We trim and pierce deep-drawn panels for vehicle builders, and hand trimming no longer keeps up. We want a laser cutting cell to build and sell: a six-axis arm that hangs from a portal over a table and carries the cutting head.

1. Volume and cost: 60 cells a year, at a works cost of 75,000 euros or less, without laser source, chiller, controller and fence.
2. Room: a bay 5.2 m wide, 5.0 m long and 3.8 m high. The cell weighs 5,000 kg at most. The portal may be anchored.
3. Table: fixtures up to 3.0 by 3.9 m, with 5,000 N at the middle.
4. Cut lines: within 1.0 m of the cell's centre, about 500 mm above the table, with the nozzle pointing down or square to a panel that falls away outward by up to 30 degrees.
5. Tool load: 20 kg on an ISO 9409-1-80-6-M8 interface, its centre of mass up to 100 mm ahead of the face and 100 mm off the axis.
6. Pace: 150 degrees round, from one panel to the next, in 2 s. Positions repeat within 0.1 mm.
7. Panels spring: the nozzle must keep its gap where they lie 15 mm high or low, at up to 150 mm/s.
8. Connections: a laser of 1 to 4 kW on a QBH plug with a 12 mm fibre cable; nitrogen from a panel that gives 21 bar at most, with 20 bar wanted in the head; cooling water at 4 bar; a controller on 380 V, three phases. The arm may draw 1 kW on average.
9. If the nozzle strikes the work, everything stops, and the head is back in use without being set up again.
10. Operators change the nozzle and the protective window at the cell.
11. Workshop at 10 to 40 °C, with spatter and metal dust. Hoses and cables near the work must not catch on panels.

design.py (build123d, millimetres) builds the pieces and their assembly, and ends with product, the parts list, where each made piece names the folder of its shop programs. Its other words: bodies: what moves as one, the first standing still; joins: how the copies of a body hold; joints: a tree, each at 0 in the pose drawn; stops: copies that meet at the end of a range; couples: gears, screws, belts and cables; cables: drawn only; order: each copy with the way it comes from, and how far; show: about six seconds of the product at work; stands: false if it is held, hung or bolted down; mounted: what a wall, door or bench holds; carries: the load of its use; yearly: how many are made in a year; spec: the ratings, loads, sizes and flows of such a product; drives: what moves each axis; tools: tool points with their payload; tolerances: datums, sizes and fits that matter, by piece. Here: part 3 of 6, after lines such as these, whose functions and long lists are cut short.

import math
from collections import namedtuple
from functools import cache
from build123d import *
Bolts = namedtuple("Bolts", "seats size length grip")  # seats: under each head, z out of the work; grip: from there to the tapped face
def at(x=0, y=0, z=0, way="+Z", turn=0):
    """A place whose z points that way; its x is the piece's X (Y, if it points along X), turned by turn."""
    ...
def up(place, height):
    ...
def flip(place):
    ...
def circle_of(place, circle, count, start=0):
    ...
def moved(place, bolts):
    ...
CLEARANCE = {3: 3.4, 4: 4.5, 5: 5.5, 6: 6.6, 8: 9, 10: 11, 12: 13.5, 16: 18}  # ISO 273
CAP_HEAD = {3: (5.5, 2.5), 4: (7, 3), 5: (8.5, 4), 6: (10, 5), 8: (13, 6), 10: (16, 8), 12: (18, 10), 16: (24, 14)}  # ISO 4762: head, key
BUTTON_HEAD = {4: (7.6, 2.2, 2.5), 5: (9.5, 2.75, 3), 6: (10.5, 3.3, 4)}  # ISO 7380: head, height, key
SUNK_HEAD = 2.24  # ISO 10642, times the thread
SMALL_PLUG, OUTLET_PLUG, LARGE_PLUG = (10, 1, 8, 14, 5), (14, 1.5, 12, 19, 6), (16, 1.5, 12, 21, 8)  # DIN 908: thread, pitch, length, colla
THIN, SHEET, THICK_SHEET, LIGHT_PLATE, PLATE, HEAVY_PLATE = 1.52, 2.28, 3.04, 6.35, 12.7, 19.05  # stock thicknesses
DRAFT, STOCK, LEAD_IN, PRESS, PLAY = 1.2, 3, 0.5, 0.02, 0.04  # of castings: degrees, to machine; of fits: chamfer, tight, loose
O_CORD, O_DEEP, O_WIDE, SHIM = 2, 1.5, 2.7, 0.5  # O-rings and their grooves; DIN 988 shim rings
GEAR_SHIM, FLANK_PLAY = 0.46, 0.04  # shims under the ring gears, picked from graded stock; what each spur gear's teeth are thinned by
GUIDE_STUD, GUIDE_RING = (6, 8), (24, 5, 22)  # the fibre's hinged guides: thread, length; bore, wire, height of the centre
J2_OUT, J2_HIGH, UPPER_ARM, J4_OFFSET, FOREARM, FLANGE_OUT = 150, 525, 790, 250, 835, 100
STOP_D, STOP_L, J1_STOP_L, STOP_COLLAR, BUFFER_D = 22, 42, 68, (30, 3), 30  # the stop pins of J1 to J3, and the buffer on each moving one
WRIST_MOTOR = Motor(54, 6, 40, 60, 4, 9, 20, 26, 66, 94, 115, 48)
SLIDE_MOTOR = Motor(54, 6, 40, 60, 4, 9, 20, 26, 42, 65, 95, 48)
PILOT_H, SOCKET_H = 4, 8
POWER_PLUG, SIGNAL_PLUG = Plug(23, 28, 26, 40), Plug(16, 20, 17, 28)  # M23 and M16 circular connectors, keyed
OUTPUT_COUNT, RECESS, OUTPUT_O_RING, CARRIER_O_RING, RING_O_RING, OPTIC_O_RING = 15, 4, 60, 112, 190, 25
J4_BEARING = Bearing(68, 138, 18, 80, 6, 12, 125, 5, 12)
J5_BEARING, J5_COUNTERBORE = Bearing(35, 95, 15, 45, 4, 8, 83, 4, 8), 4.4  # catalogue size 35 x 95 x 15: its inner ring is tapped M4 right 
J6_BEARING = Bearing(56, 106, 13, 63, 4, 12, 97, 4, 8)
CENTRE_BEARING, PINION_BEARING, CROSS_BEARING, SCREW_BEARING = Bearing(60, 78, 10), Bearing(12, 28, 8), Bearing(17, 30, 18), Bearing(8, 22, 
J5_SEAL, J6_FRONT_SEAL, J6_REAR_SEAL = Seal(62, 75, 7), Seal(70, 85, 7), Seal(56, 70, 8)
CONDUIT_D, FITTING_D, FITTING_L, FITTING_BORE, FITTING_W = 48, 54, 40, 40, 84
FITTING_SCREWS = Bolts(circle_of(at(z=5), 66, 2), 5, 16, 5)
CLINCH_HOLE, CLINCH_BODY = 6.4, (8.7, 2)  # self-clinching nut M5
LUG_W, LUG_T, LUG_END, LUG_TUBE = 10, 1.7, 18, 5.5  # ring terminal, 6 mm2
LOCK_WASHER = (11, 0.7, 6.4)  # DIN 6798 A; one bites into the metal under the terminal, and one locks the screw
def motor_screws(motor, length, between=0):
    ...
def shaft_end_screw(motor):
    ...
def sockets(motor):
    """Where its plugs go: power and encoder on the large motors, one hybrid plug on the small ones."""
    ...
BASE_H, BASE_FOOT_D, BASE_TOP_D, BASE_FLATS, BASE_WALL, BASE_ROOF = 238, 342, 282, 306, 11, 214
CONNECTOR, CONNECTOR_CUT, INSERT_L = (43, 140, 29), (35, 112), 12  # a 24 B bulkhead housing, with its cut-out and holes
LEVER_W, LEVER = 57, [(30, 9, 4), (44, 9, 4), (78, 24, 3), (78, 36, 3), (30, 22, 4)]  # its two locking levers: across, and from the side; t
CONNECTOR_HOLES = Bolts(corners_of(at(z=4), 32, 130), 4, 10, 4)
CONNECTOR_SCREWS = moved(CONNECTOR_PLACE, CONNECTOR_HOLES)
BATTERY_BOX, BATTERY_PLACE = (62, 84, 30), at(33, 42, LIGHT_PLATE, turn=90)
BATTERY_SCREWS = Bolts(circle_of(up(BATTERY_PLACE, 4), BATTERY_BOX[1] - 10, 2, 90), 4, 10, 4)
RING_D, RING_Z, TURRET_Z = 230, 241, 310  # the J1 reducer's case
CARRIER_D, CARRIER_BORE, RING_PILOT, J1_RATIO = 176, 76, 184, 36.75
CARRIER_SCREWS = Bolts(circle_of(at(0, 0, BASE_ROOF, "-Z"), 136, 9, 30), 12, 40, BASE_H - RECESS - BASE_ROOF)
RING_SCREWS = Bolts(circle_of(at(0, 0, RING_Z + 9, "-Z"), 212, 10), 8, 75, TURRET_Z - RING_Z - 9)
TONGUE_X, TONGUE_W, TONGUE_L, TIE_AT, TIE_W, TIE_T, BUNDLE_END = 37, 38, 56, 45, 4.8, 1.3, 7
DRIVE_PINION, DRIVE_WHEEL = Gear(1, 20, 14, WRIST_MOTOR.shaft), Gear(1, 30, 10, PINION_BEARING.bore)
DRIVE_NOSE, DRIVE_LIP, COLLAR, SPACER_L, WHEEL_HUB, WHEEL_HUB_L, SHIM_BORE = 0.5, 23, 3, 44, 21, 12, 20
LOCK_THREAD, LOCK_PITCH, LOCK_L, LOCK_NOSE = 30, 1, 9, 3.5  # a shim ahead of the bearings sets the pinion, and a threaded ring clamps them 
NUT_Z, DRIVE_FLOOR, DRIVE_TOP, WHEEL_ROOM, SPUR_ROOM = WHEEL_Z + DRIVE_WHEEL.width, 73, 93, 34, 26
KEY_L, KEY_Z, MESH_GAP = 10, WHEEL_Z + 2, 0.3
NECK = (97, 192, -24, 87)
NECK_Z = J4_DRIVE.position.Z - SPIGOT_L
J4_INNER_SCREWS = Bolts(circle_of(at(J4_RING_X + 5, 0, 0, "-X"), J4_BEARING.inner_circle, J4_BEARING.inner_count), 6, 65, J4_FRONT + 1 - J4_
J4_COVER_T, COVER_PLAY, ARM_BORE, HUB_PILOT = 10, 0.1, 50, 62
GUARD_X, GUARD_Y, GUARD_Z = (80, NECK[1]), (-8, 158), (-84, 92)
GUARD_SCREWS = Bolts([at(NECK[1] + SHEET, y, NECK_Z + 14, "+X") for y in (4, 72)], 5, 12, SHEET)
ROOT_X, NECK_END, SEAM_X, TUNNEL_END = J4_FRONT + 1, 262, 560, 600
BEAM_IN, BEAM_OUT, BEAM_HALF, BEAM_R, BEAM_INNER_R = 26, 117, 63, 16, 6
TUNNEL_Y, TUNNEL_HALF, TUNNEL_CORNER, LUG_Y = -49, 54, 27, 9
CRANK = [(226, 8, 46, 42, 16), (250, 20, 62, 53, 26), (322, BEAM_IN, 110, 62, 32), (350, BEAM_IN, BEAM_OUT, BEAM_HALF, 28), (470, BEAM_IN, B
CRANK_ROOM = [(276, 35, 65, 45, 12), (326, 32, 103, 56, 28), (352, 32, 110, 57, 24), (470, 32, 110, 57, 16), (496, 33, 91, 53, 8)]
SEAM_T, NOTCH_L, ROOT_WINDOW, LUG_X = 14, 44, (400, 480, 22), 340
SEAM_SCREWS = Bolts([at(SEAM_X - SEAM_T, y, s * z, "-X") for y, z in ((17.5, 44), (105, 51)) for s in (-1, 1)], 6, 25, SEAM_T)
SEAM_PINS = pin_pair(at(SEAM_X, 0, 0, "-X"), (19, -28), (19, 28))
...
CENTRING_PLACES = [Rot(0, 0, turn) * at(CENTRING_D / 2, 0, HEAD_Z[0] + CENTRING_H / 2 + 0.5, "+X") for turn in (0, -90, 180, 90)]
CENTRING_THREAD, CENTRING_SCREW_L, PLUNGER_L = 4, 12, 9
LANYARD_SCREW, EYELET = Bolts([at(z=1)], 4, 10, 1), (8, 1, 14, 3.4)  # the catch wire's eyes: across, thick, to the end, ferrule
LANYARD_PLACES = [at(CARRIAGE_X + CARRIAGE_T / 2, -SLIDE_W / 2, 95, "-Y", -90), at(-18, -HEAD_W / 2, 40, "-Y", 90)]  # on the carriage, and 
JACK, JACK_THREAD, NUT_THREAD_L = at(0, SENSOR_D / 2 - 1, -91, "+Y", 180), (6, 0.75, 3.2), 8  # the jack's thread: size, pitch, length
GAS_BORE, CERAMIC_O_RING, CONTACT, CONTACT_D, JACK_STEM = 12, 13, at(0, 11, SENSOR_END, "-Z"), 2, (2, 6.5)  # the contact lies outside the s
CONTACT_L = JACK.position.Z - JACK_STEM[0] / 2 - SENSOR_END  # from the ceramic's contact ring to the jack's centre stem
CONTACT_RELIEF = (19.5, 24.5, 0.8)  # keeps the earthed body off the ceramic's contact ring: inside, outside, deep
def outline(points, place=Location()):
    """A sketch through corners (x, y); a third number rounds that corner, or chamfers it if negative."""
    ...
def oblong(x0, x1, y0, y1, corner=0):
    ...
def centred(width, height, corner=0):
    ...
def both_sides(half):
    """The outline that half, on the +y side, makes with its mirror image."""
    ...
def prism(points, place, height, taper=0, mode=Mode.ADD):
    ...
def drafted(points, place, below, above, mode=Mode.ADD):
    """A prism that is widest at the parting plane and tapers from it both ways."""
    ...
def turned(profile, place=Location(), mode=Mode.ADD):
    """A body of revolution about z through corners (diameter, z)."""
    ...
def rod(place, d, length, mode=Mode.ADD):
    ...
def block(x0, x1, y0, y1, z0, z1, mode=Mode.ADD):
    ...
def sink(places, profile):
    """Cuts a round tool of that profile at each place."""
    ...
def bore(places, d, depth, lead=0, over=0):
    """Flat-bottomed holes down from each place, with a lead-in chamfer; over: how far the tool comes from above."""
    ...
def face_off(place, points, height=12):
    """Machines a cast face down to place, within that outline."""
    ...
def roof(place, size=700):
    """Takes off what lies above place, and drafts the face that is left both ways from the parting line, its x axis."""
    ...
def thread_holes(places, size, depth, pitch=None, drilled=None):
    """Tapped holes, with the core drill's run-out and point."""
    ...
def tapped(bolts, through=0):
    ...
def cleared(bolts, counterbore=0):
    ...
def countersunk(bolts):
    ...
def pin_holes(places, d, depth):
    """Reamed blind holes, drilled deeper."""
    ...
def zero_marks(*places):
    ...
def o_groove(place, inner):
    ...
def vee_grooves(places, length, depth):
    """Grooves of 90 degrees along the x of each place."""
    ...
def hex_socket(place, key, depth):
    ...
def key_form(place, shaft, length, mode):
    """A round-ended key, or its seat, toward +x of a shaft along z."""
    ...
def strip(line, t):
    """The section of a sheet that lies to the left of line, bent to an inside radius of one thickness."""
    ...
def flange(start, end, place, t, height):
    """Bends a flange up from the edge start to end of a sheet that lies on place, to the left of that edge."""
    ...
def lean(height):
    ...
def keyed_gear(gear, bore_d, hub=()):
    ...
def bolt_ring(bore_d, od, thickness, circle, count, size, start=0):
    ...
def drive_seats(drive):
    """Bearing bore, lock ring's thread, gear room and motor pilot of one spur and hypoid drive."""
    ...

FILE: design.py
def make_drive_pinion():
    """Keyed, and held on the motor's shaft by retaining compound."""
    return keyed_gear(DRIVE_PINION, DRIVE_PINION.bore + SLIP)


DRIVE_WHEEL_HUB = [(17, -WHEEL_HUB_L), (WHEEL_HUB, 2 - WHEEL_HUB_L), (WHEEL_HUB, 0)]


def make_drive_wheel():
    return keyed_gear(DRIVE_WHEEL, DRIVE_WHEEL.bore, DRIVE_WHEEL_HUB)


def sleeve(bore_d, od, length):
    return [(bore_d, 0, -0.3), (od, 0, -0.3), (od, length, -0.3), (bore_d, length, -0.3)]


def revolved(profile, place=Location()):
    with BuildPart() as piece:
        turned(profile, place)
    return piece.part


INNER_SPACER, OUTER_SPACER = sleeve(PINION_BEARING.bore + 0.2, 16, SPACER_L), sleeve(24, PINION_BEARING.od - 0.2, SPACER_L)


def make_inner_spacer():
    return revolved(INNER_SPACER)


def make_outer_spacer():
    return revolved(OUTER_SPACER)


def gear_shim(bearing, od, start=0):
    """Between a bearing's inner ring and its gear; its thickness sets the backlash."""
    return bolt_ring(bearing.bore + 0.3, od, GEAR_SHIM, bearing.inner_circle, bearing.inner_count, bearing.inner_screw, start)


def make_j4_ring_shim():
    return gear_shim(J4_BEARING, raceway(J4_BEARING)[0] - 10)


def make_j5_ring_shim():
    return gear_shim(J5_BEARING, TRUNNION_D - 1, 22.5)


def make_bevel_wheel_shim():
    return gear_shim(J6_BEARING, J6_FRONT_SEAL.shaft + 2, 15)


def make_motor_guard():
    """The box over the J4 motor."""
    sheet, reach = at(GUARD_X[1] + SHEET, 0, 0, "-X"), GUARD_X[1] - GUARD_X[0]
    y0, y1, low, high, tongue = GUARD_Y[0], GUARD_Y[1] - 2 * SHEET, -GUARD_Z[0] - 2 * SHEET, -GUARD_Z[1], -NECK_Z - 24
    with BuildPart() as guard:
        prism([(y0, low), (y0, tongue, 6), (NECK[3] - 3, tongue, 6), (NECK[3] - 3, high, 6), (y1, high), (y1, low)], sheet, SHEET)
        flange((y1, high), (y1, low - 1), sheet, SHEET, reach)
        flange((y1 - 1, low), (y0, low), sheet, SHEET, reach)
        cleared(GUARD_SCREWS)
    return guard.part


# ================================================================ forearm
def beam_section(x, y0, y1, half, corner, inner=BEAM_INNER_R):
    """Across the side beam at x, drafted from z = 0."""
    return outline(both_sides([(y0, 0), (y0 + lean(half), half, inner), (y1 - lean(half), half, corner), (y1, 0)]), at(x, way="+X"))


def lug(x0, x1):
    """Carries the tunnel, and at the seam the inner screws."""
    drafted(oblong(x0, x1, LUG_Y - 1, BEAM_IN + 4.5, 3), at(), TUNNEL_HALF, TUNNEL_HALF)


@cache
def forearm_skin():
    """It is drawn from the sand along z."""
    y, half, corner = -TUNNEL_Y + THIN, TUNNEL_HALF + THIN, TUNNEL_CORNER
    with BuildPart() as skin:
        neck = both_sides([(-y - 0.6, 0), (-y, half - corner, 6), (corner - y, half, 6), (y - corner, half, 6), (y, half - corner, 6), (y + 0.6, 0)])
        prism(neck, at(ROOT_X - 5, way="+X"), NECK_END - ROOT_X + 5)
        roof(at(NECK_END, way="+X"))
        loft([beam_section(*row) for row in [*CRANK, (SEAM_X + 5, *CRANK[-1][1:])]], ruled=True)
        lug(SEAM_X - SEAM_T - 3, SEAM_X + 9)
        lug(LUG_X - 9, LUG_X + 9)
        roof(at(ROOT_X - 4, way="-X"))
        roof(at(SEAM_X + 4, way="+X"))
    return skin.part


@cache
def forearm_rooms():
    with BuildPart() as beam:
        loft([beam_section(*row) for row in [*CRANK_ROOM, (SEAM_X + 6, *CRANK_ROOM[-1][1:])]], ruled=True)
        prism(oblong(*ROOT_WINDOW[:2], -ROOT_WINDOW[2], ROOT_WINDOW[2], 16), at(0, BEAM_IN - 2, 0, "+Y"), 14)  # the motors' cables go in here
    with BuildPart() as neck:
        rod(at(ROOT_X - 6, way="+X"), ARM_BORE, NECK_END - ROOT_X + 8)
    return beam.part, neck.part


@cache
def make_forearm():
    root, seam = at(ROOT_X, way="-X"), at(SEAM_X, way="+X")
    with BuildPart() as forearm:
        add(forearm_skin())
        add(forearm_rooms(), mode=Mode.SUBTRACT)
        face_off(root, centred(140, 140))
        bore([root], HUB_PILOT, RECESS, LEAD_IN)
        tapped(J4_INNER_SCREWS)
        face_off(seam, centred(260, 140))
        for seat in SEAM_SCREWS.seats:  # a notch for each head
            x, y, z = seat.position
            across = (y - 7, y + 30) if y > BEAM_IN else (y - 30, y + 7)
            notch = oblong(x - (NOTCH_L if y > BEAM_IN else 12), x, *across, 2.5)
            prism(notch, at(z=z - math.copysign(7, z)), math.copysign(30, z), mode=Mode.SUBTRACT)
        cleared(SEAM_SCREWS)
        pin_holes([flip(pin) for pin in SEAM_PINS], PIN_D + SLIP, PIN_L / 2 + 0.5)
        zero_marks(FOREARM_MARK)
        tapped(TUNNEL_SCREWS._replace(seats=TUNNEL_SCREWS.seats[:2]))
    return forearm.part


def make_cable_tunnel():
    y, half, corner, edge = TUNNEL_Y, TUNNEL_HALF, TUNNEL_CORNER - 0.9, BEAM_IN - 0.5
    with BuildPart() as tunnel:
        prism(strip([(edge, -half), (y + corner, -half), (y, corner - half), (y, half - corner), (y + corner, half), (edge, half)], THIN), at(NECK_END + 0.5, way="+X"), TUNNEL_END - NECK_END)
        prism([(NECK_END, CRANK[1][1]), (CRANK[2][0], BEAM_IN), (NECK_END, BEAM_IN)], at(z=-BEAM_HALF), 2 * BEAM_HALF, mode=Mode.SUBTRACT)  # follows the crank
        cleared(TUNNEL_SCREWS)
    return tunnel.part


def round_end(x0, half):
    """From x0 to a half circle about J5, in x and z."""
    with BuildSketch(Plane(at(way="+Y"))) as plan:
        with BuildLine():
            Polyline((FOREARM, half), (x0, half), (x0, -half), (FOREARM, -half))
            ThreePointArc((FOREARM, -half), (FOREARM + half, 0), (FOREARM, half))
        make_face()
    return plan.sketch


@cache
def gear_case_skin():
    """It is drawn from the sand along z."""
    end = FOREARM + BEAM_HALF + 10
    with BuildPart() as skin:
        extrude(beam_section(SEAM_X - 5, 0, BEAM_OUT, BEAM_HALF, BEAM_R), amount=end - SEAM_X)
        extrude(round_end(SEAM_X - 10, BEAM_HALF), amount=BEAM_OUT + 5, mode=Mode.INTERSECT)
        plan = [(SEAM_X - 9, BEAM_IN), *CASE_PLAN[1:], (end, CASE_FLOOR), (end, CASE_RIM + 4), (CASE_STEP + 6, CASE_RIM + 4), (CASE_STEP + 3, BEAM_OUT + 5), (SEAM_X - 9, BEAM_OUT + 5)]
        drafted(plan, at(), BEAM_HALF + 5, BEAM_HALF + 5, Mode.INTERSECT)
        lug(SEAM_X - 9, TUNNEL_END - 3)
        roof(at(SEAM_X - 4, way="-X"))
        with BuildPart(mode=Mode.PRIVATE) as hub:
            turned([(0, CASE_BOSS_Y - 5), (CASE_BOSS - 2, CASE_BOSS_Y - 5), (CASE_BOSS, CASE_FLOOR + 3), (0, CASE_FLOOR + 3)], J5_AXIS)
            roof(at(FOREARM, CASE_BOSS_Y - 4, 0, "-Y"))
        add(hub.part)
    return skin.part


@cache
def gear_case_room():
    with BuildPart() as room:
        prism(both_sides(CASE_BORE), at(SEAM_X - 6, way="+X"), CASE_STEP - SEAM_X + 7)
        prism([*CASE_ROOM_PLAN, (CASE_STEP + 9, CASE_ROOM_PLAN[-1][1]), (CASE_STEP + 9, BEAM_OUT), (SEAM_X - 6, BEAM_OUT)], at(z=-BEAM_HALF), 2 * BEAM_HALF, mode=Mode.INTERSECT)
        extrude(round_end(CASE_STEP, CASE_ROOM).moved(Pos(0, BLOCK_Y + 2, 0)), amount=BEAM_OUT - BLOCK_Y + 4)
        block(CASE_STEP - 1, CASE_STEP + 11, CASE_ROOM_PLAN[-1][1], BLOCK_Y + 3, -CASE_ROOM, CASE_ROOM)
        turned([(0, CASE_BOSS_Y - 6), (J5_SEAL.od - 6, CASE_BOSS_Y - 6), (J5_SEAL.od - 6, J5_BEARING_Y + 2), (J5_BEARING.od - 6, J5_BEARING_Y + 2), (J5_BEARING.od - 6, BLOCK_Y + 3), (0, BLOCK_Y + 3)], J5_AXIS)
    return room.part


@cache
def make_wrist_gear_case():
    with BuildPart() as case:
        add(gear_case_skin())
        add(gear_case_room(), mode=Mode.SUBTRACT)
        face_off(at(SEAM_X, way="-X"), centred(260, 140))
        tapped(SEAM_SCREWS)
        pin_holes(SEAM_PINS, PIN_D, PIN_L / 2)
        zero_marks(CASE_MARK)
        face_off(at(0, CASE_RIM, 0, "+Y"), oblong(CASE_STEP, FOREARM + 80, -80, 80), 20)
        extrude(round_end(CASE_STEP + 1, CASE_ROOM - 0.25).moved(Pos(0, BLOCK_Y, 0)), amount=3, mode=Mode.SUBTRACT)
        prism(centred(BULKHEAD_T + 20, 2 * BULKHEAD_HALF, 10), at(BULKHEAD_X + BULKHEAD_T / 2, BLOCK_Y, 0, "+Y"), CASE_RIM - BLOCK_Y, mode=Mode.SUBTRACT)
        bore([up(J5_AXIS, BLOCK_Y)], J5_BEARING.od, BLOCK_Y - J5_BEARING_Y)
        bore([up(J5_AXIS, J5_BEARING_Y)], J5_SEAL.od, 14, LEAD_IN)
        tapped(J5_OUTER_SCREWS, 12)
        tapped(LID_SCREWS)
        face_off(at(FOREARM, CASE_BOSS_Y, 0, "-Y"), centred(CASE_BOSS + 4, CASE_BOSS + 4), 6)
        countersunk(BLOCK_SCREWS)
        bore(BLOCK_PINS, PIN_D, 12)
        tapped(TUNNEL_SCREWS._replace(seats=TUNNEL_SCREWS.seats[2:]))
    return case.part


def make_wrist_lid():
    with BuildPart() as lid:
        extrude(round_end(CASE_STEP + 0.2, BEAM_HALF).moved(Pos(0, CASE_RIM, 0)), amount=BEAM_OUT - CASE_RIM)
        fillet(lid.faces().sort_by(Axis.Y)[-1].edges().sort_by(Axis.X)[1:], LID_R)
        extrude(round_end(CASE_STEP - 1, CASE_ROOM - 2).moved(Pos(0, CASE_RIM, 0)), amount=LID_ROOM_Y - CASE_RIM, mode=Mode.SUBTRACT)
        cleared(LID_SCREWS, BEAM_OUT - CASE_RIM)
        bore(LID_PLUGS, SMALL_PLUG[0], BEAM_OUT - LID_ROOM_Y)
    return lid.part


def make_wrist_bulkhead_seal():
    """Drawn free: the case's milled walls and the lid squeeze it onto the pinion housing, whose seat has sealant."""
    s, foot, wall, lid = BULKHEAD_SQUEEZE, BLOCK_Y - BULKHEAD_SQUEEZE, BULKHEAD_HALF + BULKHEAD_SQUEEZE, CASE_ROOM - 2 + BULKHEAD_SQUEEZE
    with BuildPart() as seal:
        prism(both_sides([(foot, wall), (CASE_RIM + s, wall), (CASE_RIM + s, lid), (LID_ROOM_Y + s / 2, lid)]), at(BULKHEAD_X, way="+X"), BULKHEAD_T)
        prism(both_sides([(y - s * (1 + (y == BLOCK_Y)), z - s, r) for y, z, r in BLOCK_FRONT]), at(BULKHEAD_X, way="+X"), BULKHEAD_T, mode=Mode.SUBTRACT)
    return seal.part


def make_wrist_pinion_housing():
    with BuildPart() as housing:
        prism(both_sides(BLOCK_BACK), at(DRIVE_X - DRIVE_TOP, way="+X"), BLOCK_STEP - DRIVE_X + DRIVE_TOP)
        prism(both_sides(BLOCK_FRONT), at(BLOCK_STEP, way="+X"), DRIVE_X - DRIVE_NOSE - BLOCK_STEP)
        for drive in WRIST_DRIVES:
            drive_seats(drive)
        tapped(WRIST_MOTOR_SCREWS)
        tapped(BLOCK_SCREWS)
        pin_holes([flip(pin) for pin in BLOCK_PINS], PIN_D + SLIP, PIN_L / 2)
    return housing.part


def make_wrist_gear_lid():
    with BuildPart() as lid:
        prism(both_sides(BLOCK_BACK), at(DRIVE_X - DRIVE_TOP - THIN, way="+X"), THIN)
        bore(WRIST_MOTORS, WRIST_MOTOR.pilot + 0.5, THIN)
        cleared(WRIST_MOTOR_SCREWS)
    return lid.part


# ================================================================ wrist
@cache
def wrist_skin():
    """It is drawn from the sand along z."""
    with BuildPart() as skin:
        turned([(0, WRIST_BACK - 5), (WRIST_D - 12, WRIST_BACK - 5), (WRIST_D, WRIST_ROOM_X - 2, 10), (WRIST_D, BARREL_X - 12, 10), (BARREL_D, BARREL_X, 6), (BARREL_D, WRIST_FRONT + 5), (0, WRIST_FRONT + 5)], at(way="+X"))
        turned([(0, 20), (TRUNNION_D + 5, 20), (TRUNNION_D + 5, J5_BEARING_Y + 1.5), (J5_BEARING.bore + 6, J5_BEARING_Y + 5), (J5_BEARING.bore + 5, TRUNNION_END + 4), (0, TRUNNION_END + 4)], at(way="+Y"))
        with BuildPart(mode=Mode.PRIVATE) as side_boss:
            turned([(0, -30), (SIDE_COVER_D + 1, -30), (SIDE_COVER_D, 5), (0, 5)], WRIST_SIDE)
            roof(up(WRIST_SIDE, 4))
        add(side_boss.part)
        for face in (at(WRIST_BACK - 4, way="-X"), at(WRIST_FRONT + 4, way="+X"), at(0, TRUNNION_END + 3, 0, "+Y")):
            roof(face)
    return skin.part


@cache
def wrist_room():
    back, seat = J6_REAR_SEAL.od - 8, J6_BEARING.od - 6
    with BuildPart() as room:
        turned([(0, WRIST_BACK - 6), (back, WRIST_BACK - 6), (back, WRIST_ROOM_X), (WRIST_ROOM, WRIST_ROOM_X, 3), (WRIST_ROOM, J6_BEARING_X + 2), (seat, J6_BEARING_X + 2), (seat, WRIST_FRONT + 6), (0, WRIST_FRONT + 6)], at(way="+X"))
        rod(up(WRIST_SIDE, -30), SIDE_OPENING - 2 * STOCK - 2, 36)
    return room.part


@cache
def make_wrist_housing():
    back, front, end = at(WRIST_BACK, way="-X"), at(WRIST_FRONT, way="+X"), at(0, TRUNNION_END, 0, "+Y")
    with BuildPart() as housing:
        add(wrist_skin())
        add(wrist_room(), mode=Mode.SUBTRACT)
        for face in (back, front):
            face_off(face, centred(130, 130))
        bore([back], J6_REAR_SEAL.od, J6_REAR_SEAL.width, LEAD_IN)
        bore([front], J6_BEARING.od, WRIST_FRONT - J6_BEARING_X, LEAD_IN)
        tapped(J6_OUTER_SCREWS)
        turned([(CASE_BOSS + 4, WRIST_FLAT), (SLEEVE_SEAT, WRIST_FLAT), (SLEEVE_SEAT, J5_BEARING_Y, -LEAD_IN), (J5_BEARING.bore, J5_BEARING_Y), (J5_BEARING.bore, TRUNNION_END, -LEAD_IN), (0, TRUNNION_END), (0, 90), (CASE_BOSS + 4, 90)], at(way="+Y"), Mode.SUBTRACT)
        bore([end], CROSS_BEARING.od - PRESS / 2, TRUNNION_END - CROSS_Y, LEAD_IN)
        bore([end], CROSS_BEARING.od - 3, TRUNNION_END - 30)
        zero_marks(WRIST_MARK)
        face_off(WRIST_SIDE, centred(SIDE_COVER_D + 6, SIDE_COVER_D + 6))
        bore([WRIST_SIDE], SIDE_OPENING, TRUNNION_FLOOR - WRIST_SIDE.position.Y, LEAD_IN)  # its floor is the seat of the trunnion's screws
        cleared(TRUNNION_SCREWS)
        tapped(moved(WRIST_SIDE, SIDE_COVER_SCREWS))
    return housing.part


def make_wrist_side_cover():
    with BuildPart() as cover:
        rod(at(), SIDE_COVER_D, SIDE_COVER_T)
        cleared(SIDE_COVER_SCREWS)
        bore([at(z=SIDE_COVER_T)], SMALL_PLUG[0], SIDE_COVER_T)  # the wrist's grease goes in here
    return cover.part


CROSS_SHAFT = [(0, CROSS_FROM), (CROSS_END_D, CROSS_FROM, -1), (CROSS_END_D, CROSS_Y + 0.5), (CROSS_BEARING.bore, CROSS_Y + 0.5, -0.3), (CROSS_BEARING.bore, CROSS_Y + CROSS_BEARING.width), (CROSS_COLLAR, CROSS_Y + CROSS_BEARING.width),
               (CROSS_COLLAR, CROSS_SEAT_END - CROSS_BEARING.width), (CROSS_BEARING.bore, CROSS_SEAT_END - CROSS_BEARING.width), (CROSS_BEARING.bore, CROSS_SEAT_END - 0.5, -0.3), (CROSS_END_D, CROSS_SEAT_END - 0.5), (CROSS_END_D, CROSS_TO, -1), (0, CROSS_TO)]


def make_cross_shaft():
    """Its ends are too short for keys: the gears sit on hexagons, whose play a retaining compound fills."""
    with BuildPart() as shaft:
        turned(CROSS_SHAFT, at(way="+Y"))
        for shoulder in (at(0, CROSS_Y + 0.5, 0, "-Y"), at(0, CROSS_SEAT_END - 0.5, 0, "+Y")):
            with BuildSketch(Plane(shoulder)) as flats:
                Circle(CROSS_COLLAR / 2)
                RegularPolygon(CROSS_FLATS / 2, 6, major_radius=False, mode=Mode.SUBTRACT)
            extrude(flats.sketch, amount=CROSS_Y - CROSS_FROM + 1, mode=Mode.SUBTRACT)
        tapped(CROSS_SCREWS)
    return shaft.part


J6_CAP = [(J6_BEARING.od + PLAY, WRIST_FRONT + 0.2, -0.3), (BARREL_D, WRIST_FRONT + 0.2, -0.5), (BARREL_D, CAP_END, -2), (J6_FRONT_SEAL.shaft + 3, CAP_END, -0.3), (J6_FRONT_SEAL.shaft + 3, CAP_END - 3), (J6_FRONT_SEAL.od, CAP_END - 3),
          (J6_FRONT_SEAL.od, J6_FACE + 1, -LEAD_IN), (J6_FRONT_SEAL.od + 5, J6_FACE + 1), (J6_FRONT_SEAL.od + 5, J6_FACE), (J6_BEARING.od + PLAY, J6_FACE)]


def make_j6_seal_cap():
    with BuildPart() as cap:
        turned(J6_CAP, at(way="+X"))
        cleared(J6_OUTER_SCREWS, 6)
        zero_marks(CAP_MARK)
    return cap.part


TOOL_FLANGE = [(ARM_BORE, FLANGE_TAIL, -1), (J6_BEARING.bore, FLANGE_TAIL, -1), (J6_BEARING.bore, J6_FACE), (J6_FRONT_SEAL.shaft, J6_FACE, -1), (J6_FRONT_SEAL.shaft, JOURNAL_END), (TOOL_FLANGE_D - PLAY, JOURNAL_END, -0.5), (TOOL_FLANGE_D - PLAY, FLANGE_OUT, -LEAD_IN), (ARM_BORE, FLANGE_OUT, -1)]


def make_tool_flange():
    with BuildPart() as piece:
        turned(TOOL_FLANGE, at(way="+X"))
        cleared(J6_INNER_SCREWS, 5)
        zero_marks(FLANGE_MARK)
        bore([Pos(FLANGE_OUT, 0, 0) * hole for hole in TOOL_HOLES], TOOL_SCREWS.size, FLANGE_OUT - JOURNAL_END)
        bore([Pos(FLANGE_OUT, 0, 0) * TOOL_DOWEL], TOOL_PIN, FLANGE_OUT - JOURNAL_END)
    return piece.part


# ================================================================ height slide
def make_tool_adapter():
    front, back = at(ADAPTER_T, way="+X"), at(-ADAPTER_LIP, way="+X")
    with BuildPart() as adapter:
        prism(oblong(-ADAPTER_W / 2, ADAPTER_W / 2, *ADAPTER_Z, -6), back, ADAPTER_T + ADAPTER_LIP)
        bore([flip(back)], TOOL_FLANGE_D, ADAPTER_LIP, LEAD_IN)  # ISO 9409-1-80-6-M8
        prism(oblong(-CHANNEL_W / 2, CHANNEL_W / 2, -ARM_BORE / 2, ADAPTER_Z[1] + 15, 12), back, ADAPTER_LIP + CHANNEL_DEEP, mode=Mode.SUBTRACT)
        cleared(TOOL_SCREWS, front.position.X)
        bore([up(TOOL_DOWEL, ADAPTER_T)], TOOL_PIN + SLIP, ADAPTER_T)
        cleared(SLIDE_SCREWS, 10)
        bore([flip(pin) for pin in SLIDE_PINS], PIN_D + SLIP, ADAPTER_T + ADAPTER_LIP, 0.3)
    return adapter.part

def make_slide_body():
    top = up(SCREW_AXIS, SLIDE_Z[1])
    with BuildPart() as body:
        block(ADAPTER_T, SLIDE_FRONT, -SLIDE_W / 2, SLIDE_W / 2, *SLIDE_Z)
        prism(oblong(-TUB_W / 2, TUB_W / 2, *TUB_Z, 5), at(SLIDE_LIP, way="+X"), SLIDE_FRONT - SLIDE_LIP, mode=Mode.SUBTRACT)
        block(SLIDE_LIP, SLIDE_LIP + RAIL_EDGE, SLIDE_ROOM / 2, RAIL_Y - RAIL_W / 2, -RAIL_L / 2 + 5, RAIL_L / 2 - 5)  # the edge that the leading rail is pushed against
        prism(oblong(-SLIDE_ROOM / 2, SLIDE_ROOM / 2, *SCREW_ROOM_Z, 6.5), at(SLIDE_FLOOR, way="+X"), SLIDE_LIP - SLIDE_FLOOR, mode=Mode.SUBTRACT)
        bore([top], SCREW_BEARING.od, SLIDE_Z[1] - SCREW_Z[1], LEAD_IN)
        bore([top], SCREW_BEARING.od - 4, SLIDE_Z[1] - SCREW_Z[1] + 3)
        bore([top], SLIDE_BUFFER[0], SLIDE_Z[1] - SCREW_ROOM_Z[1])
        tapped(SLIDE_SCREWS)
        pin_holes(SLIDE_PINS, PIN_D, PIN_L / 2)
        for rail in RAIL_PLACES:
            tapped(moved(rail, RAIL_SCREWS))
        tapped(moved(SLIDE_MOTOR_AT, SLIDE_MOTOR_SCREWS))
        bore(SLIDE_SIDES, GREASE_HOLE, SLIDE_W / 2 - 10)
        for side in SLIDE_SIDES:
            tapped(moved(side, SLIDE_COVER_SCREWS))
    return body.part


def make_slide_cover():
    with BuildPart() as cover:
        prism(centred(*SLIDE_COVER, 2), at(), THIN)
        cleared(SLIDE_COVER_SCREWS)
    return cover.part


def make_slide_motor_mount():
    """It is located by the screw's upper bearing, and clamps the pair through a shim."""
    side, foot = 2 * (SLIDE_FRONT - SCREW_X), up(SCREW_AXIS, SLIDE_Z[1])
    with BuildPart() as mount:
        prism(centred(side, side, -1), foot, MOUNT_H)
        bore([flip(foot)], SCREW_BEARING.od, SCREW_Z[1] + 2 * SCREW_BEARING.width + SHIM - SLIDE_Z[1], 0.3)
        bore([SLIDE_MOTOR_AT], SLIDE_MOTOR.pilot, PILOT_H + 1, LEAD_IN)
        bore([SLIDE_MOTOR_AT], MOUNT_BORE, MOUNT_H - 6)
        bore([SLIDE_MOTOR_AT], SCREW_BEARING.od - 4, MOUNT_H)
        bore([at(SCREW_X - side / 2, 0, z, "-X") for z in COUPLING_SCREW_Z], 8, 14)  # the key's way to the coupling
        bore([up(seat, -SLIDE_MOTOR.flange) for seat in moved(SLIDE_MOTOR_AT, SLIDE_MOTOR_SCREWS).seats], CLEARANCE[SLIDE_MOTOR.screw], MOUNT_H)
    return mount.part


def make_nut_bracket():
    back, width, height = NUT_BRACKET
    with BuildPart() as bracket:
        prism(both_sides([(back, width / 2, 2), (SLIDE_LIP - 3, width / 2), (SLIDE_LIP + 2, NUT_FLATS / 2, 8), (CARRIAGE_X, NUT_FLATS / 2)]), at(), height)  # narrower between the guide blocks
        bore([at(SCREW_X, way="-Z")], NUT_D, height, LEAD_IN)
        tapped(NUT_SCREWS)
        tapped(BRACKET_SCREWS)
    return bracket.part


def make_carriage():
    """The plate on the guide blocks: it covers the slide's tub at any height, and has the head's breakaway seat and a tab for the sensor box."""
    w, (low, high), (_, y, z) = SLIDE_W / 2, CARRIAGE_Z, SENSOR_AT.position
    near, far, foot, top = y - SENSOR_BOX[0] / 2, y + SENSOR_BOX[0] / 2, z - SENSOR_BOX[1] / 2 - 3, z + SENSOR_BOX[1] / 2
    beside, under = SLIDE_MOTOR.side / 2 + 2, SLIDE_MOTOR_AT.position.Z - SLIDE_REACH - 3.5  # the tab's corner passes the motor, with the buffer pressed in
    with BuildPart() as carriage:
        prism([(-w, low, 3), (w, low, 3), (w, foot + w - far, 10), (far, foot, 6), (far, top, 3), (beside + 10, top, 3), (beside, under, 8), (near, under, 3), (near, high, 8), (-w, high, 3)], at(CARRIAGE_X, way="+X"), CARRIAGE_T)
        for rail in RAIL_PLACES:
            cleared(moved(rail, GUIDE_SCREWS), 6)
        cleared(BRACKET_SCREWS, 6)
        bore(MAGNET_PLACES, MAGNET_D + 2 * GLUE_FILM, SUNK_IN + MAGNET_T + GLUE_FILM)
        bore(SEAT_BALLS, BALL_D + 0.1, BALL_D / 2 - BALL_CENTRE)
        prism(oblong(-SWITCH[1], w + 10, -SWITCH[1] / 2 - 0.1, SWITCH[1] / 2 + 0.1, 2.5), SWITCH_AT, -SWITCH[1] - SUNK_IN, mode=Mode.SUBTRACT)  # for the seat switch and its lead
        tapped(moved(LANYARD_PLACES[0], LANYARD_SCREW))
        tapped(STAY_SCREWS, CARRIAGE_T)
        tapped(moved(SENSOR_AT, BOARD_SCREWS), CARRIAGE_T)
        tapped(moved(SENSOR_AT, SENSOR_BOX_SCREWS), CARRIAGE_T)
    return carriage.part


def make_fibre_stay():
    (low, high), foot, w = STAY_Z, STAY_FOOT / 2, STAY_W / 2
    side = [(foot, low, 3), (foot, CARRIAGE_Z[1] + 5, 20), (w, high, 6)]
    with BuildPart() as stay:
        prism([*side, *[(-y, *rest) for y, *rest in side[::-1]]], at(SEAT_X, way="+X"), STAY_T)
        cleared(STAY_SCREWS, STAY_T)
        bore([FIBRE_CLAMP], GUIDE_STUD[0], STAY_T)
    return stay.part


def make_sensor_box():
    with BuildPart() as box:
        prism(centred(*SENSOR_BOX[:2], 2), at(), SENSOR_BOX[2])
        prism(centred(*SENSOR_ROOM[:2], 4), at(), SENSOR_ROOM[2], mode=Mode.SUBTRACT)
        cleared(SENSOR_BOX_SCREWS)
        bore(GLAND_PLACES, GLAND_THREAD, 8)
    return box.part


def make_sensor_board():
    with BuildPart() as board:
        prism(centred(*BOARD[:2]), at(), BOARD[2])
        bore([up(seat, -STANDOFF) for seat in BOARD_SCREWS.seats], 3.2, BOARD[2])
    return board.part


# ================================================================ cutting head
def vee_places():
    """On the back plate's face, each with its x along the vee."""
    return [HEAD.inverse() * flip(up(ball, SEAT_GAP)) for ball in SEAT_BALLS]


def make_head_back_plate():
    """The steel that the magnets draw onto the balls. The vees centre it without play, and cam it off in a crash."""
    with BuildPart() as plate:
        prism(centred(*BACK_PLATE_SIZE, 6), at(-HEAD_W / 2, way="-X"), BACK_PLATE_T)
        countersunk(BACK_SCREWS)
        vee_grooves(vee_places(), VEE_L, VEE_DEEP)
    return plate.part


def tick_lots():
    return zip((TICKS[::3], [tick for k, tick in enumerate(TICKS) if k % 3]), TICK_L)


def make_head_body():
    top, (wide, high, deep, corner) = at(z=HEAD_Z[1]), DRAWER_SLOT
    with BuildPart() as body:
        prism(centred(HEAD_W, HEAD_W, -HEAD_CORNER), at(z=HEAD_Z[0]), HEAD_Z[1] - HEAD_Z[0])
        bore([top], OPTIC_D + 0.1, HEAD_Z[1] - COLLIMATOR_Z, LEAD_IN)
        bore([top], LENS_CLEAR, HEAD_Z[1] - FOCUS_Z)
        bore([at(0, 0, HEAD_Z[0], "-Z")], BEAM_BORE, FOCUS_Z - HEAD_Z[0])
        bore([at(0, 0, HEAD_Z[0], "-Z")], CENTRING_D + 2 * CENTRING_TRAVEL, CENTRING_H + 0.1, LEAD_IN)
        bore([up(place, (HEAD_W - CENTRING_D) / 2) for place in CENTRING_PLACES], CENTRING_THREAD, HEAD_W / 4)
        prism(centred(wide, high, corner), DRAWER, -deep, mode=Mode.SUBTRACT)
        chamfer(body.faces().sort_by(Axis.X)[-1].inner_wires()[0].edges(), DRAWER_LEAD_IN)  # for the drawer's seal
        prism(centred(*CARTRIDGE_POCKET[:2], CARTRIDGE_POCKET[3]), CARTRIDGE_AT, -CARTRIDGE_POCKET[2], mode=Mode.SUBTRACT)
        chamfer(body.faces().sort_by(Axis.Y)[0].inner_wires().sort_by(SortBy.LENGTH)[-1].edges(), LEAD_IN)
        for ticks, length in tick_lots():
            vee_grooves(ticks, length, TICK_DEEP)
        sink([at(z=HEAD_WAIST[1])], [(HEAD_WAIST[0], 0), (2 * HEAD_W, 0), (2 * HEAD_W, HEAD_WAIST[2]), (HEAD_WAIST[0], HEAD_WAIST[2])])
        pin_holes([KEY_PIN_AT], KEY_PIN[0], KEY_PIN[1] - DRAWER_FACE[2])
        for bolts in (BACK_SCREWS, SOCKET_SCREWS, SENSOR_SCREWS, FOCUS_SCREWS, moved(DRAWER, DRAWER_SCREWS), moved(LANYARD_PLACES[1], LANYARD_SCREW)):
            tapped(bolts)
        thread_holes(WATER_PORTS, PORT_THREAD, 7, drilled=HEAD_W / 2 + 1)
        thread_holes([GAS_PORT], GAS_THREAD[0], GAS_TAPPED, GAS_THREAD[1], HEAD_W / 2 - 8)
    return body.part


LENS_SPACER = sleeve(OPTIC_D - 2, OPTIC_D, LENS_SPACER_L)


def make_lens_spacer():
    return revolved(LENS_SPACER)


def make_focus_cartridge():
    wide, high, deep, corner = CARTRIDGE
    top = at(z=CARTRIDGE_AT.position.Z + high / 2)
    with BuildPart() as cartridge:
        prism(centred(*CARTRIDGE_FACE[:2], 3), CARTRIDGE_AT, CARTRIDGE_FACE[2])
        prism(centred(wide, high, corner), CARTRIDGE_AT, -deep)
        bore([top], LENS_THREAD[0], LENS_TAPPED)
        bore([top], LENS_SEAT, high - CARTRIDGE_LIP)
        bore([top], BEAM_BORE, high)
        for seat in FOCUS_SCREWS.seats:
            with BuildSketch(Plane(seat)) as slot:
                SlotCenterToCenter(FOCUS_SLOT, CLEARANCE[FOCUS_SCREWS.size], rotation=90)
            extrude(slot.sketch, amount=-CARTRIDGE_FACE[2], mode=Mode.SUBTRACT)
    return cartridge.part


def make_window_drawer():
    wide, high, deep, corner = DRAWER_SLOT
    under = at(0, 0, DRAWER.position.Z - high / 2 + DRAWER_PLAY, "-Z")
    with BuildPart() as drawer:
        prism(centred(*DRAWER_FACE[:2], 3), DRAWER, DRAWER_FACE[2])
        prism(centred(wide - 2 * DRAWER_PLAY, high - 2 * DRAWER_PLAY, corner), DRAWER, 0.5 - deep)
        bore([under], OPTIC_D + 0.1, LOWER_WINDOW_Z + WINDOW_T - under.position.Z)
        bore([under], BEAM_BORE, high)
        rod(at(z=SLOT_FLOOR + SEAL_GROOVE[1]), SEAL_GROOVE[0], SEAL_GROOVE[2], Mode.SUBTRACT)
        bore([up(KEY_PIN_AT, DRAWER_FACE[2])], CLEARANCE[KEY_PIN[0]], DRAWER_FACE[2])
        tapped(KNOB_SCREW)
        cleared(moved(DRAWER, DRAWER_SCREWS))
    return drawer.part


SENSOR_TOP = HEAD_Z[0] + CENTRING_H
SENSOR_BODY = [(BEAM_BORE - 4, SENSOR_TOP, -0.3), (CENTRING_D, SENSOR_TOP, -0.3), (CENTRING_D, HEAD_Z[0]), (HEAD_FLANGE, HEAD_Z[0], -0.5), (HEAD_FLANGE, HEAD_Z[0] - HEAD_FLANGE_T, -0.5), (SENSOR_D, HEAD_Z[0] - HEAD_FLANGE_T),
               (SENSOR_D, SENSOR_END + NUT_THREAD_L + 2.5, -0.5), (NUT_THREAD - 1.6, SENSOR_END + NUT_THREAD_L + 2.5), (NUT_THREAD - 1.6, SENSOR_END + NUT_THREAD_L), (NUT_THREAD, SENSOR_END + NUT_THREAD_L), (NUT_THREAD, SENSOR_END - CERAMIC_PILOT, -0.7),
               (CERAMIC[0] + PLAY, SENSOR_END - CERAMIC_PILOT, -0.3), (CERAMIC[0] + PLAY, SENSOR_END), (GAS_BORE, SENSOR_END), (GAS_BORE, HEAD_Z[0] - 8), (BEAM_BORE - 4, HEAD_Z[0] - 2)]


def make_sensor_body():
    inside, outside, deep = CONTACT_RELIEF
    with BuildPart() as body:
        turned(SENSOR_BODY)
        o_groove(at(z=SENSOR_TOP), OPTIC_O_RING)
        bore(SENSOR_SCREWS.seats, SENSOR_SCREWS.size + 2 * CENTRING_TRAVEL, HEAD_FLANGE_T)
        bore([JACK], 10, 0, over=2)
        thread_holes([JACK], JACK_THREAD[0], 4.4, JACK_THREAD[1], 7.2)  # blind, so that the gas stays in
        sink([at(z=SENSOR_END)], oblong(inside, outside, 0, deep))
        bore([CONTACT], CONTACT_D, CONTACT_L)
    return body.part


RING_NUT = [(NUT_THREAD, SENSOR_END + NUT_THREAD_L - 1), (SENSOR_D, SENSOR_END + NUT_THREAD_L - 1, -0.5), (SENSOR_D, SENSOR_END - CERAMIC[1] - 2.5, -2), (CERAMIC[2] + 1, SENSOR_END - CERAMIC[1] - 2.5), (CERAMIC[2] + 1, SENSOR_END - CERAMIC[1]),
            (NUT_THREAD + 0.4, SENSOR_END - CERAMIC[1]), (NUT_THREAD + 0.4, SENSOR_END - 1), (NUT_THREAD, SENSOR_END - 1)]
NOZZLE_DRILLS = [(7, NOZZLE_Z - 8), (4, NOZZLE_TIP + 1.5)]  # diameter, and the height of the point
NOZZLE = [(NOZZLE_DRILLS[0][0], NOZZLE_Z + 6), (NOZZLE_THREAD, NOZZLE_Z + 6, -0.5), (NOZZLE_THREAD, NOZZLE_Z + 1.5), (NOZZLE_THREAD - 1.2, NOZZLE_Z + 1.5), (NOZZLE_THREAD - 1.2, NOZZLE_Z), (CERAMIC[2], NOZZLE_Z, -0.3), (CERAMIC[2], NOZZLE_Z - 4), (5, NOZZLE_TIP),
          (NOZZLE_BORE, NOZZLE_TIP), *[(d, tip + 0.3 * d) for (wide, tip), narrow in zip(NOZZLE_DRILLS[::-1], (NOZZLE_BORE, NOZZLE_DRILLS[1][0])) for d in (narrow, wide)]]


def make_ring_nut():
    return revolved(RING_NUT)


def make_nozzle():
    return revolved(NOZZLE)


# ================================================================ bought: screws and small parts
@cache
def make_screw(standard, size, length):
    shank = [(0, -length), (size, -length, -0.1 * size)]
    with BuildPart() as screw:
        if standard == "ISO4762":
            (head, key), top = CAP_HEAD[size], size
            turned([*shank, (size, 0), (head, 0), (head, top, -0.1 * size), (0, top)])
        elif standard == "ISO7380":
            head, top, key = BUTTON_HEAD[size]
            turned([*shank, (size, 0), (head, 0), (head, 0.15 * top), (0.85 * head, 0.55 * top), (0.5 * head, top), (0, top)])
        else:
            head, top, key = SUNK_HEAD * size, 0, BUTTON_HEAD[size][2]
            turned([*shank, (size, (size - head) / 2), (head, 0), (0, 0)])
        hex_socket(at(z=top), key, 0.6 * key)
    return screw.part


def make_dowel(d, length):
    return revolved([(0, 0), (d, 0, -0.4), (d, length, -0.4), (0, length)])


def make_pull_dowel():
    """Its thread takes a puller, so that the wrist's drive comes out."""
    with BuildPart() as dowel:
        add(make_dowel(PIN_D + PRESS, PIN_L))  # m6 in a tight reamed hole: all the interference is drawn on the pin
        bore([at(way="-Z")], 3, 6)
    return dowel.part


def make_diamond_pin(d, length):
    """Its shank is pressed in. Its head, above a relief, is ground under size and bears only across x, and so leaves the pitch of its pair free."""
    neck, relief = length / 2, PIN_RELIEF * d
    with BuildPart() as pin:
        turned([(0, 0), (d, 0, -0.4), (d, neck), (d - relief, neck), (d - relief, neck + relief), (d - HEAD_UNDER, neck + relief), (d - HEAD_UNDER, length, -0.4), (0, length)])
        bore([at(way="-Z")], 0.6 * d - 0.6 * d % 1, 0.375 * length)
        for side in (-1, 1):
            prism([(side * x, y) for x, y in ((0.1 * d, d), (0.1 * d, 0.49 * d), (0.38 * d, 0), (0.1 * d, -0.49 * d), (0.1 * d, -d), (d, -d), (d, d))], at(z=length / 2), length, mode=Mode.SUBTRACT)
    return pin.part


def make_stop_buffer(pin_length):
    return revolved(sleeve(STOP_D - 0.4, BUFFER_D, pin_length - STOP_COLLAR[1] - 1), at(z=STOP_COLLAR[1]))


def make_fibre_guide():
    (thread_d, thread_l), (bore_d, wire, height) = GUIDE_STUD, GUIDE_RING
    with BuildPart() as guide:
        turned([(0, -thread_l), (thread_d, -thread_l, -0.5), (thread_d, 0), (12, 0), (12, 4), (8, height - bore_d / 2 - 1), (0, height - bore_d / 2 - 1)])
        with Locations(at(0, 0, height, "+X")):
            Torus((bore_d + wire) / 2, wire / 2)
    return guide.part


def make_fibre_clamp():
    """Its liner holds the fibre's weight and drag, and lets it slip when the head breaks away."""
    (thread_d, thread_l), (across, length), height = GUIDE_STUD, FIBRE_CLAMP_SIZE, GUIDE_RING[2]
    with BuildPart() as clamp:
        turned([(0, -thread_l), (thread_d, -thread_l, -0.5), (thread_d, 0), (14, 0), (14, height - across / 2 + 3), (0, height - across / 2 + 3)])
        rod(at(-length / 2, 0, height, "+X"), across, length)
        block(-length / 2, length / 2, 0, across / 2 + 4, height - 3, height + 3)  # its latch
        bore([at(length / 2, 0, height, "+X")], FIBRE_D, length, 1)
    return clamp.part


def make_key():
    with BuildPart() as key:
        key_form(at(), PINION_BEARING.bore, KEY_L, Mode.ADD)
    return key.part


def hexagon_bar(place, flats, height):
    with BuildSketch(Plane(place)) as hexagon:
        RegularPolygon(flats / 2, 6, major_radius=False)
    extrude(hexagon.sketch, amount=height)


def make_thin_nut():
    with BuildPart() as nut:
        hexagon_bar(at(), 16, 5)
        bore([at(z=5)], 10, 5)
    return nut.part


def make_clinch_nut():
    (body, high), size = CLINCH_BODY, FITTING_SCREWS.size
    return revolved([(size, -0.9), (CLINCH_HOLE, -0.9), (CLINCH_HOLE, 0), (body, 0), (body, high), (size, high)])


def make_ring_terminal():
    with BuildPart() as terminal:
        prism([(-LUG_W / 2, -LUG_W / 2, 4.9), (LUG_W / 2, -LUG_W / 2), (LUG_END - 7, -1.5), (LUG_END - 7, 1.5), (LUG_W / 2, LUG_W / 2), (-LUG_W / 2, LUG_W / 2, 4.9)], at(), LUG_T)
        rod(at(LUG_END, 0, LUG_TUBE / 2, "-X"), LUG_TUBE, 9)
        bore([at(LUG_END, 0, LUG_TUBE / 2, "+X")], 3.8, 6)
        bore([at(z=LUG_T)], LOCK_WASHER[2], LUG_T)
    return terminal.part


def make_cable_tie():
    """Drawn closed round the bracket's tongue and the harness."""
    loop = lambda t: [(-TONGUE_X - t, -TONGUE_W / 2 - 1 - t, 1 + t), (BUNDLE_END + t, -TONGUE_W / 2 - 1 - t, TONGUE_W / 2 + t), (BUNDLE_END + t, TONGUE_W / 2 + 1 + t, TONGUE_W / 2 + t), (-TONGUE_X - t, TONGUE_W / 2 + 1 + t, 1 + t)]
    with BuildPart() as tie:
        prism(loop(TIE_T), at(z=-TIE_W / 2), TIE_W)
        block(-TONGUE_X - 5.6, -TONGUE_X, -4, 4, -4, 4)
        prism(loop(0), at(z=-TIE_W / 2), TIE_W, mode=Mode.SUBTRACT)
    return tie.part


def make_lock_ring():
    """It bears on the outer ring only; a peg spanner turns it by the slots."""
    nose = PINION_BEARING.od - 0.4
    with BuildPart() as ring:
        turned([(DRIVE_LIP, 0), (nose, 0, -0.3), (nose, LOCK_NOSE), (LOCK_THREAD, LOCK_NOSE, -0.5), (LOCK_THREAD, LOCK_L, -0.5), (DRIVE_LIP, LOCK_L)])
        for turn in (0, 90):
            prism(centred(LOCK_THREAD + 2, 3), at(z=LOCK_L, turn=turn), -1.5, mode=Mode.SUBTRACT)
    return ring.part


@cache
def make_o_ring(inner, cord=O_CORD):
    with BuildPart() as ring:
        Torus((inner + cord) / 2, cord / 2)
    return ring.part


def make_seal(seal):
    """A rotary shaft seal; its lip points up, and its dust lip down."""
    shaft, od, w = seal
    return revolved([(shaft + 1.5, 0), (od, 0, -0.3), (od, w, -0.3), (od - 3, w), (od - 3, 1.5), (shaft + 4, 1.5), (shaft + 4, 0.8 * w), (shaft + 1, 0.8 * w), (shaft - 0.3, 0.6 * w), (shaft + 1.5, 0.3 * w), (shaft, 0.08 * w)])


def make_screw_plug(plug):
    thread, _, length, collar, key = plug
    with BuildPart() as piece:
        turned([(0, -length), (thread, -length, -0.5), (thread, 0), (collar, 0), (collar, 3, -0.5), (0, 3)])
        hex_socket(at(z=3), key, 5)
    return piece.part


def make_sight_glass():
    with BuildPart() as glass:
        rod(at(z=-6), LARGE_PLUG[0], 6)
        hexagon_bar(at(), 19, 10)
        rod(at(), 18, 32)
        bore([at(z=32)], 13, 2)
    return glass.part


def make_elbow_fitting(thread, thread_l, d, height, tail, way_d, orifice=None):
    """An angled union, or with no way_d a capped nipple: a hexagon on its thread, and a tail along x."""
    with BuildPart() as fitting:
        rod(at(z=-thread_l), thread, thread_l)
        hexagon_bar(at(), d, height / 4)
        turned([(0, 0), (0.9 * d, 0), (0.9 * d, height, -1), (0, height)])
        rod(at(0, 0, height - d / 2, "+X"), 0.85 * d, tail)
        bore([at(0, 0, -thread_l, "-Z")], orifice or thread / 2, thread_l + height - d / 2)
        if way_d:
            bore([at(tail, 0, height - d / 2, "+X")], way_d, tail)
    return fitting.part


def make_straight_fitting(thread, thread_l, d, height, way_d):
    with BuildPart() as fitting:
        rod(at(z=-thread_l), thread, thread_l)
        hexagon_bar(at(), d, height / 2)
        turned([(0, 0), (0.9 * d, 0), (0.9 * d, height, -1), (0, height)])
        bore([at(z=height)], way_d, height + thread_l)
    return fitting.part


def make_eye_bolt():
    with BuildPart() as eye:
        turned([(0, -13), (8, -13, -0.8), (8, 0), (20, 0), (20, 3), (14, 7), (0, 7)])
        with Locations(at(0, 0, 19, "+Y")):
            Torus(14, 4)
    return eye.part


def make_conduit_fitting():
    with BuildPart() as fitting:
        prism(centred(FITTING_W, FITTING_D, 20), at(), FITTING_SCREWS.grip)
        turned([(0, 0), (FITTING_D - 1, 0), (FITTING_D - 1, FITTING_L, -1.5), (0, FITTING_L)])
        bore([at(z=FITTING_L)], FITTING_BORE, FITTING_L)
        bore([at(z=FITTING_L)], CONDUIT_D + 0.4, 20)
        cleared(FITTING_SCREWS)
    return fitting.part

def make_base_connector():
    width, length, height = CONNECTOR
    with BuildPart() as connector:
        for turn in (0, 180):
            prism(LEVER, Rot(0, 0, turn) * at(-LEVER_W / 2, way="+X"), LEVER_W)
        prism(centred(width - 1, length + 4), at(), 2 * height, mode=Mode.SUBTRACT)
        prism(centred(width, length, 4), at(), CONNECTOR_SCREWS.grip)
        prism(centred(width, CONNECTOR_CUT[1] + 6, 4), at(), height)
        prism(centred(CONNECTOR_CUT[0] - 1, CONNECTOR_CUT[1] - 1, 3), at(), -INSERT_L)
        prism(centred(CONNECTOR_CUT[0], CONNECTOR_CUT[1] - 8, 3), at(z=height), -10, mode=Mode.SUBTRACT)
        cleared(CONNECTOR_HOLES)
    return connector.part


def make_battery_box():
    width, length, height = BATTERY_BOX
    with BuildPart() as box:
        prism(centred(width, length, 4), at(), BATTERY_SCREWS.grip)
        prism(centred(width, length - 22, 4), at(), height)
        cleared(moved(BATTERY_PLACE.inverse(), BATTERY_SCREWS))
    return box.part


# ================================================================ bought: bearings
def raceway(bearing):
    """The pitch diameter, and the radius of the rolling row."""
    return (bearing.bore + bearing.od) / 2, min(bearing.width / 4, (bearing.od - bearing.bore) / 8)


def inner_land(bearing):
    return bearing.bore + 0.32 * (bearing.od - bearing.bore)


def make_ball_inner_ring(bearing):
    return revolved(sleeve(bearing.bore, inner_land(bearing), bearing.width))


def make_ball_outer_ring(bearing):
    return revolved(sleeve(inner_land(bearing) + 0.1, bearing.od, bearing.width))


def make_roller_inner_ring(bearing, start=0, is_tapped=False):
    (mid, r), w = raceway(bearing), bearing.width
    with BuildPart() as ring:
        turned([(bearing.bore, 0, -0.3), (mid - 2 * r, 0), (mid - 2 * r, w / 2 - r), (mid + 2 * r, w / 2), (mid - 2 * r, w / 2 + r), (mid - 2 * r, w), (bearing.bore, w, -0.3)])
        bore(circle_of(at(z=w), bearing.inner_circle, bearing.inner_count, start), bearing.inner_screw if is_tapped else CLEARANCE[bearing.inner_screw], w)
    return ring.part


def make_roller_outer_ring(bearing, start=0, counterbore=0):
    (mid, r), w = raceway(bearing), bearing.width
    with BuildPart() as ring:
        turned([(bearing.od, 0, -0.3), (mid, 0), (mid, (w - r - PLAY) / 2), (mid + 2 * r + 2 * PLAY, w / 2), (mid, (w + r + PLAY) / 2), (mid, w), (bearing.od, w, -0.3)])
        cleared(Bolts(circle_of(at(z=w - counterbore), bearing.outer_circle, bearing.outer_count, start), bearing.outer_screw, 0, w - counterbore), counterbore)
    return ring.part


# ================================================================ bought: servo motors and their plugs
def motor_section(motor):
    return centred(motor.side, motor.side, -0.33 * motor.side)


def stator_d(motor):
    return round(0.85 * motor.side)


def make_motor_housing(motor):
    with BuildPart() as housing:
        prism(centred(motor.side, motor.side, -0.06 * motor.side), at(), motor.flange)
        prism(motor_section(motor), at(), motor.body)
        turned([(0, -PILOT_H), (motor.pilot - PLAY, -PILOT_H, -LEAD_IN), (motor.pilot - PLAY, 0), (0, 0)])
        bore([at(z=motor.body)], stator_d(motor), motor.body - motor.flange)
        bore([at(z=motor.flange)], motor.shaft + PLAY, motor.flange + PILOT_H)
        cleared(motor_screws(motor, 0))
        o_groove(at(way="-Z"), motor.pilot + 2)
        if len(sockets(motor)) > 1:
            rod(sockets(motor)[0], POWER_PLUG.thread, SOCKET_H)
    return housing.part


def make_motor_stator(motor):
    inside, outside, head = motor.rotor + 1, stator_d(motor), 0.1 * motor.side
    return revolved([(inside, motor.flange + head), (inside + 4, motor.flange), (outside - 4, motor.flange), (outside, motor.flange + head), (outside, motor.body - head), (outside - 4, motor.body), (inside + 4, motor.body), (inside, motor.body - head)])


def make_motor_rotor(motor):
    """With the shaft and its key."""
    shaft, collar, head, end = motor.shaft, motor.shaft + 6, 0.1 * motor.side, motor.brake + 8
    front, back = motor.flange + PLAY, motor.body - PLAY
    with BuildPart() as rotor:
        turned([(0, -motor.shaft_l), (shaft, -motor.shaft_l, -LEAD_IN), (shaft, front), (collar, front), (collar, front + head), (motor.rotor, front + head), (motor.rotor, back - head), (collar, back - head), (collar, back), (shaft, back), (shaft, end), (0, end)])
        key_form(at(z=-0.65 * motor.shaft_l), shaft, 0.6 * motor.shaft_l, Mode.ADD)
        if len(sockets(motor)) > 1:
            tapped(shaft_end_screw(motor))
    return rotor.part


def make_motor_brake(motor):
    with BuildPart() as brake:
        prism(motor_section(motor), at(z=motor.body), motor.brake - motor.body)
        bore([at(z=motor.brake)], motor.shaft + PLAY, motor.brake - motor.body)
        if motor != WRIST_MOTOR:
            rod(sockets(motor)[-1], SIGNAL_PLUG.thread, SOCKET_H)
    return brake.part


def make_motor_encoder(motor):
    with BuildPart() as encoder:
        turned([(motor.shaft + 2, motor.brake), (motor.encoder_d, motor.brake), (motor.encoder_d, motor.encoder, 3), (0, motor.encoder), (0, motor.brake + 10), (motor.shaft + 2, motor.brake + 10)])
        if motor == WRIST_MOTOR:
            rod(sockets(motor)[0], SIGNAL_PLUG.thread, SOCKET_H)
        if len(sockets(motor)) > 1:  # the large motors' caps have ribs, and four ears with their screws
            for rib in circle_of(at(z=motor.brake), motor.encoder_d, 8, 22.5):
                prism(centred(5, 3), rib, motor.encoder - motor.brake - 6)
            for ear in circle_of(at(z=motor.brake), motor.encoder_d + 9, 4):
                turned([(0, 0), (12, 0), (12, 12), (7, 12), (7, 16, -0.4), (0, 16)], ear)
                hex_socket(up(ear, 16), 3, 2.5)
    return encoder.part


def plug_tail(plug, angled=True):
    """Where its cable leaves."""
    return at(plug.tail, 0, plug.height - 0.35 * plug.d, "+X") if angled else at(z=plug.tail)


def make_plug(plug, angled=True):
    with BuildPart() as piece:
        turned([(0, 0), (plug.d, 0), (plug.d, plug.height, -2), (0, plug.height)])
        rod(plug_tail(plug, angled) * Pos(0, 0, -plug.tail), 0.6 * plug.d, plug.tail)
        bore([at(way="-Z")], plug.thread, SOCKET_H + 0.5)
    return piece.part


# ================================================================ bought: reducers; their teeth are not drawn
def make_j1_carrier():
    seat, waist = BASE_H - RECESS, (RING_Z + TURRET_Z) / 2
    with BuildPart() as carrier:
        turned([(CARRIER_BORE, seat), (CARRIER_D - PLAY, seat, -LEAD_IN), (CARRIER_D - PLAY, waist - 16), (CARRIER_D + 16, waist - 8), (CARRIER_D + 16, waist + 8), (CARRIER_D - PLAY, waist + 16), (CARRIER_D - PLAY, TURRET_Z - 2), (CARRIER_BORE, TURRET_Z - 2)])
        tapped(CARRIER_SCREWS)
        o_groove(at(0, 0, seat, "-Z"), CARRIER_O_RING)
    return carrier.part


def make_j1_case():
    waist = (RING_Z + TURRET_Z) / 2
    with BuildPart() as case:
        turned([(CARRIER_D + PLAY, RING_Z), (RING_D, RING_Z, -1), (RING_D, TURRET_Z, -1), (RING_PILOT - PLAY, TURRET_Z), (RING_PILOT - PLAY, TURRET_Z + RECESS, -LEAD_IN), (CARRIER_D + PLAY, TURRET_Z + RECESS),
                (CARRIER_D + PLAY, waist + 16), (CARRIER_D + 16 + 2 * PLAY, waist + 8), (CARRIER_D + 16 + 2 * PLAY, waist - 8), (CARRIER_D + PLAY, waist - 16)])
        cleared(RING_SCREWS, 10)
        o_groove(at(z=TURRET_Z), RING_O_RING)
    return case.part
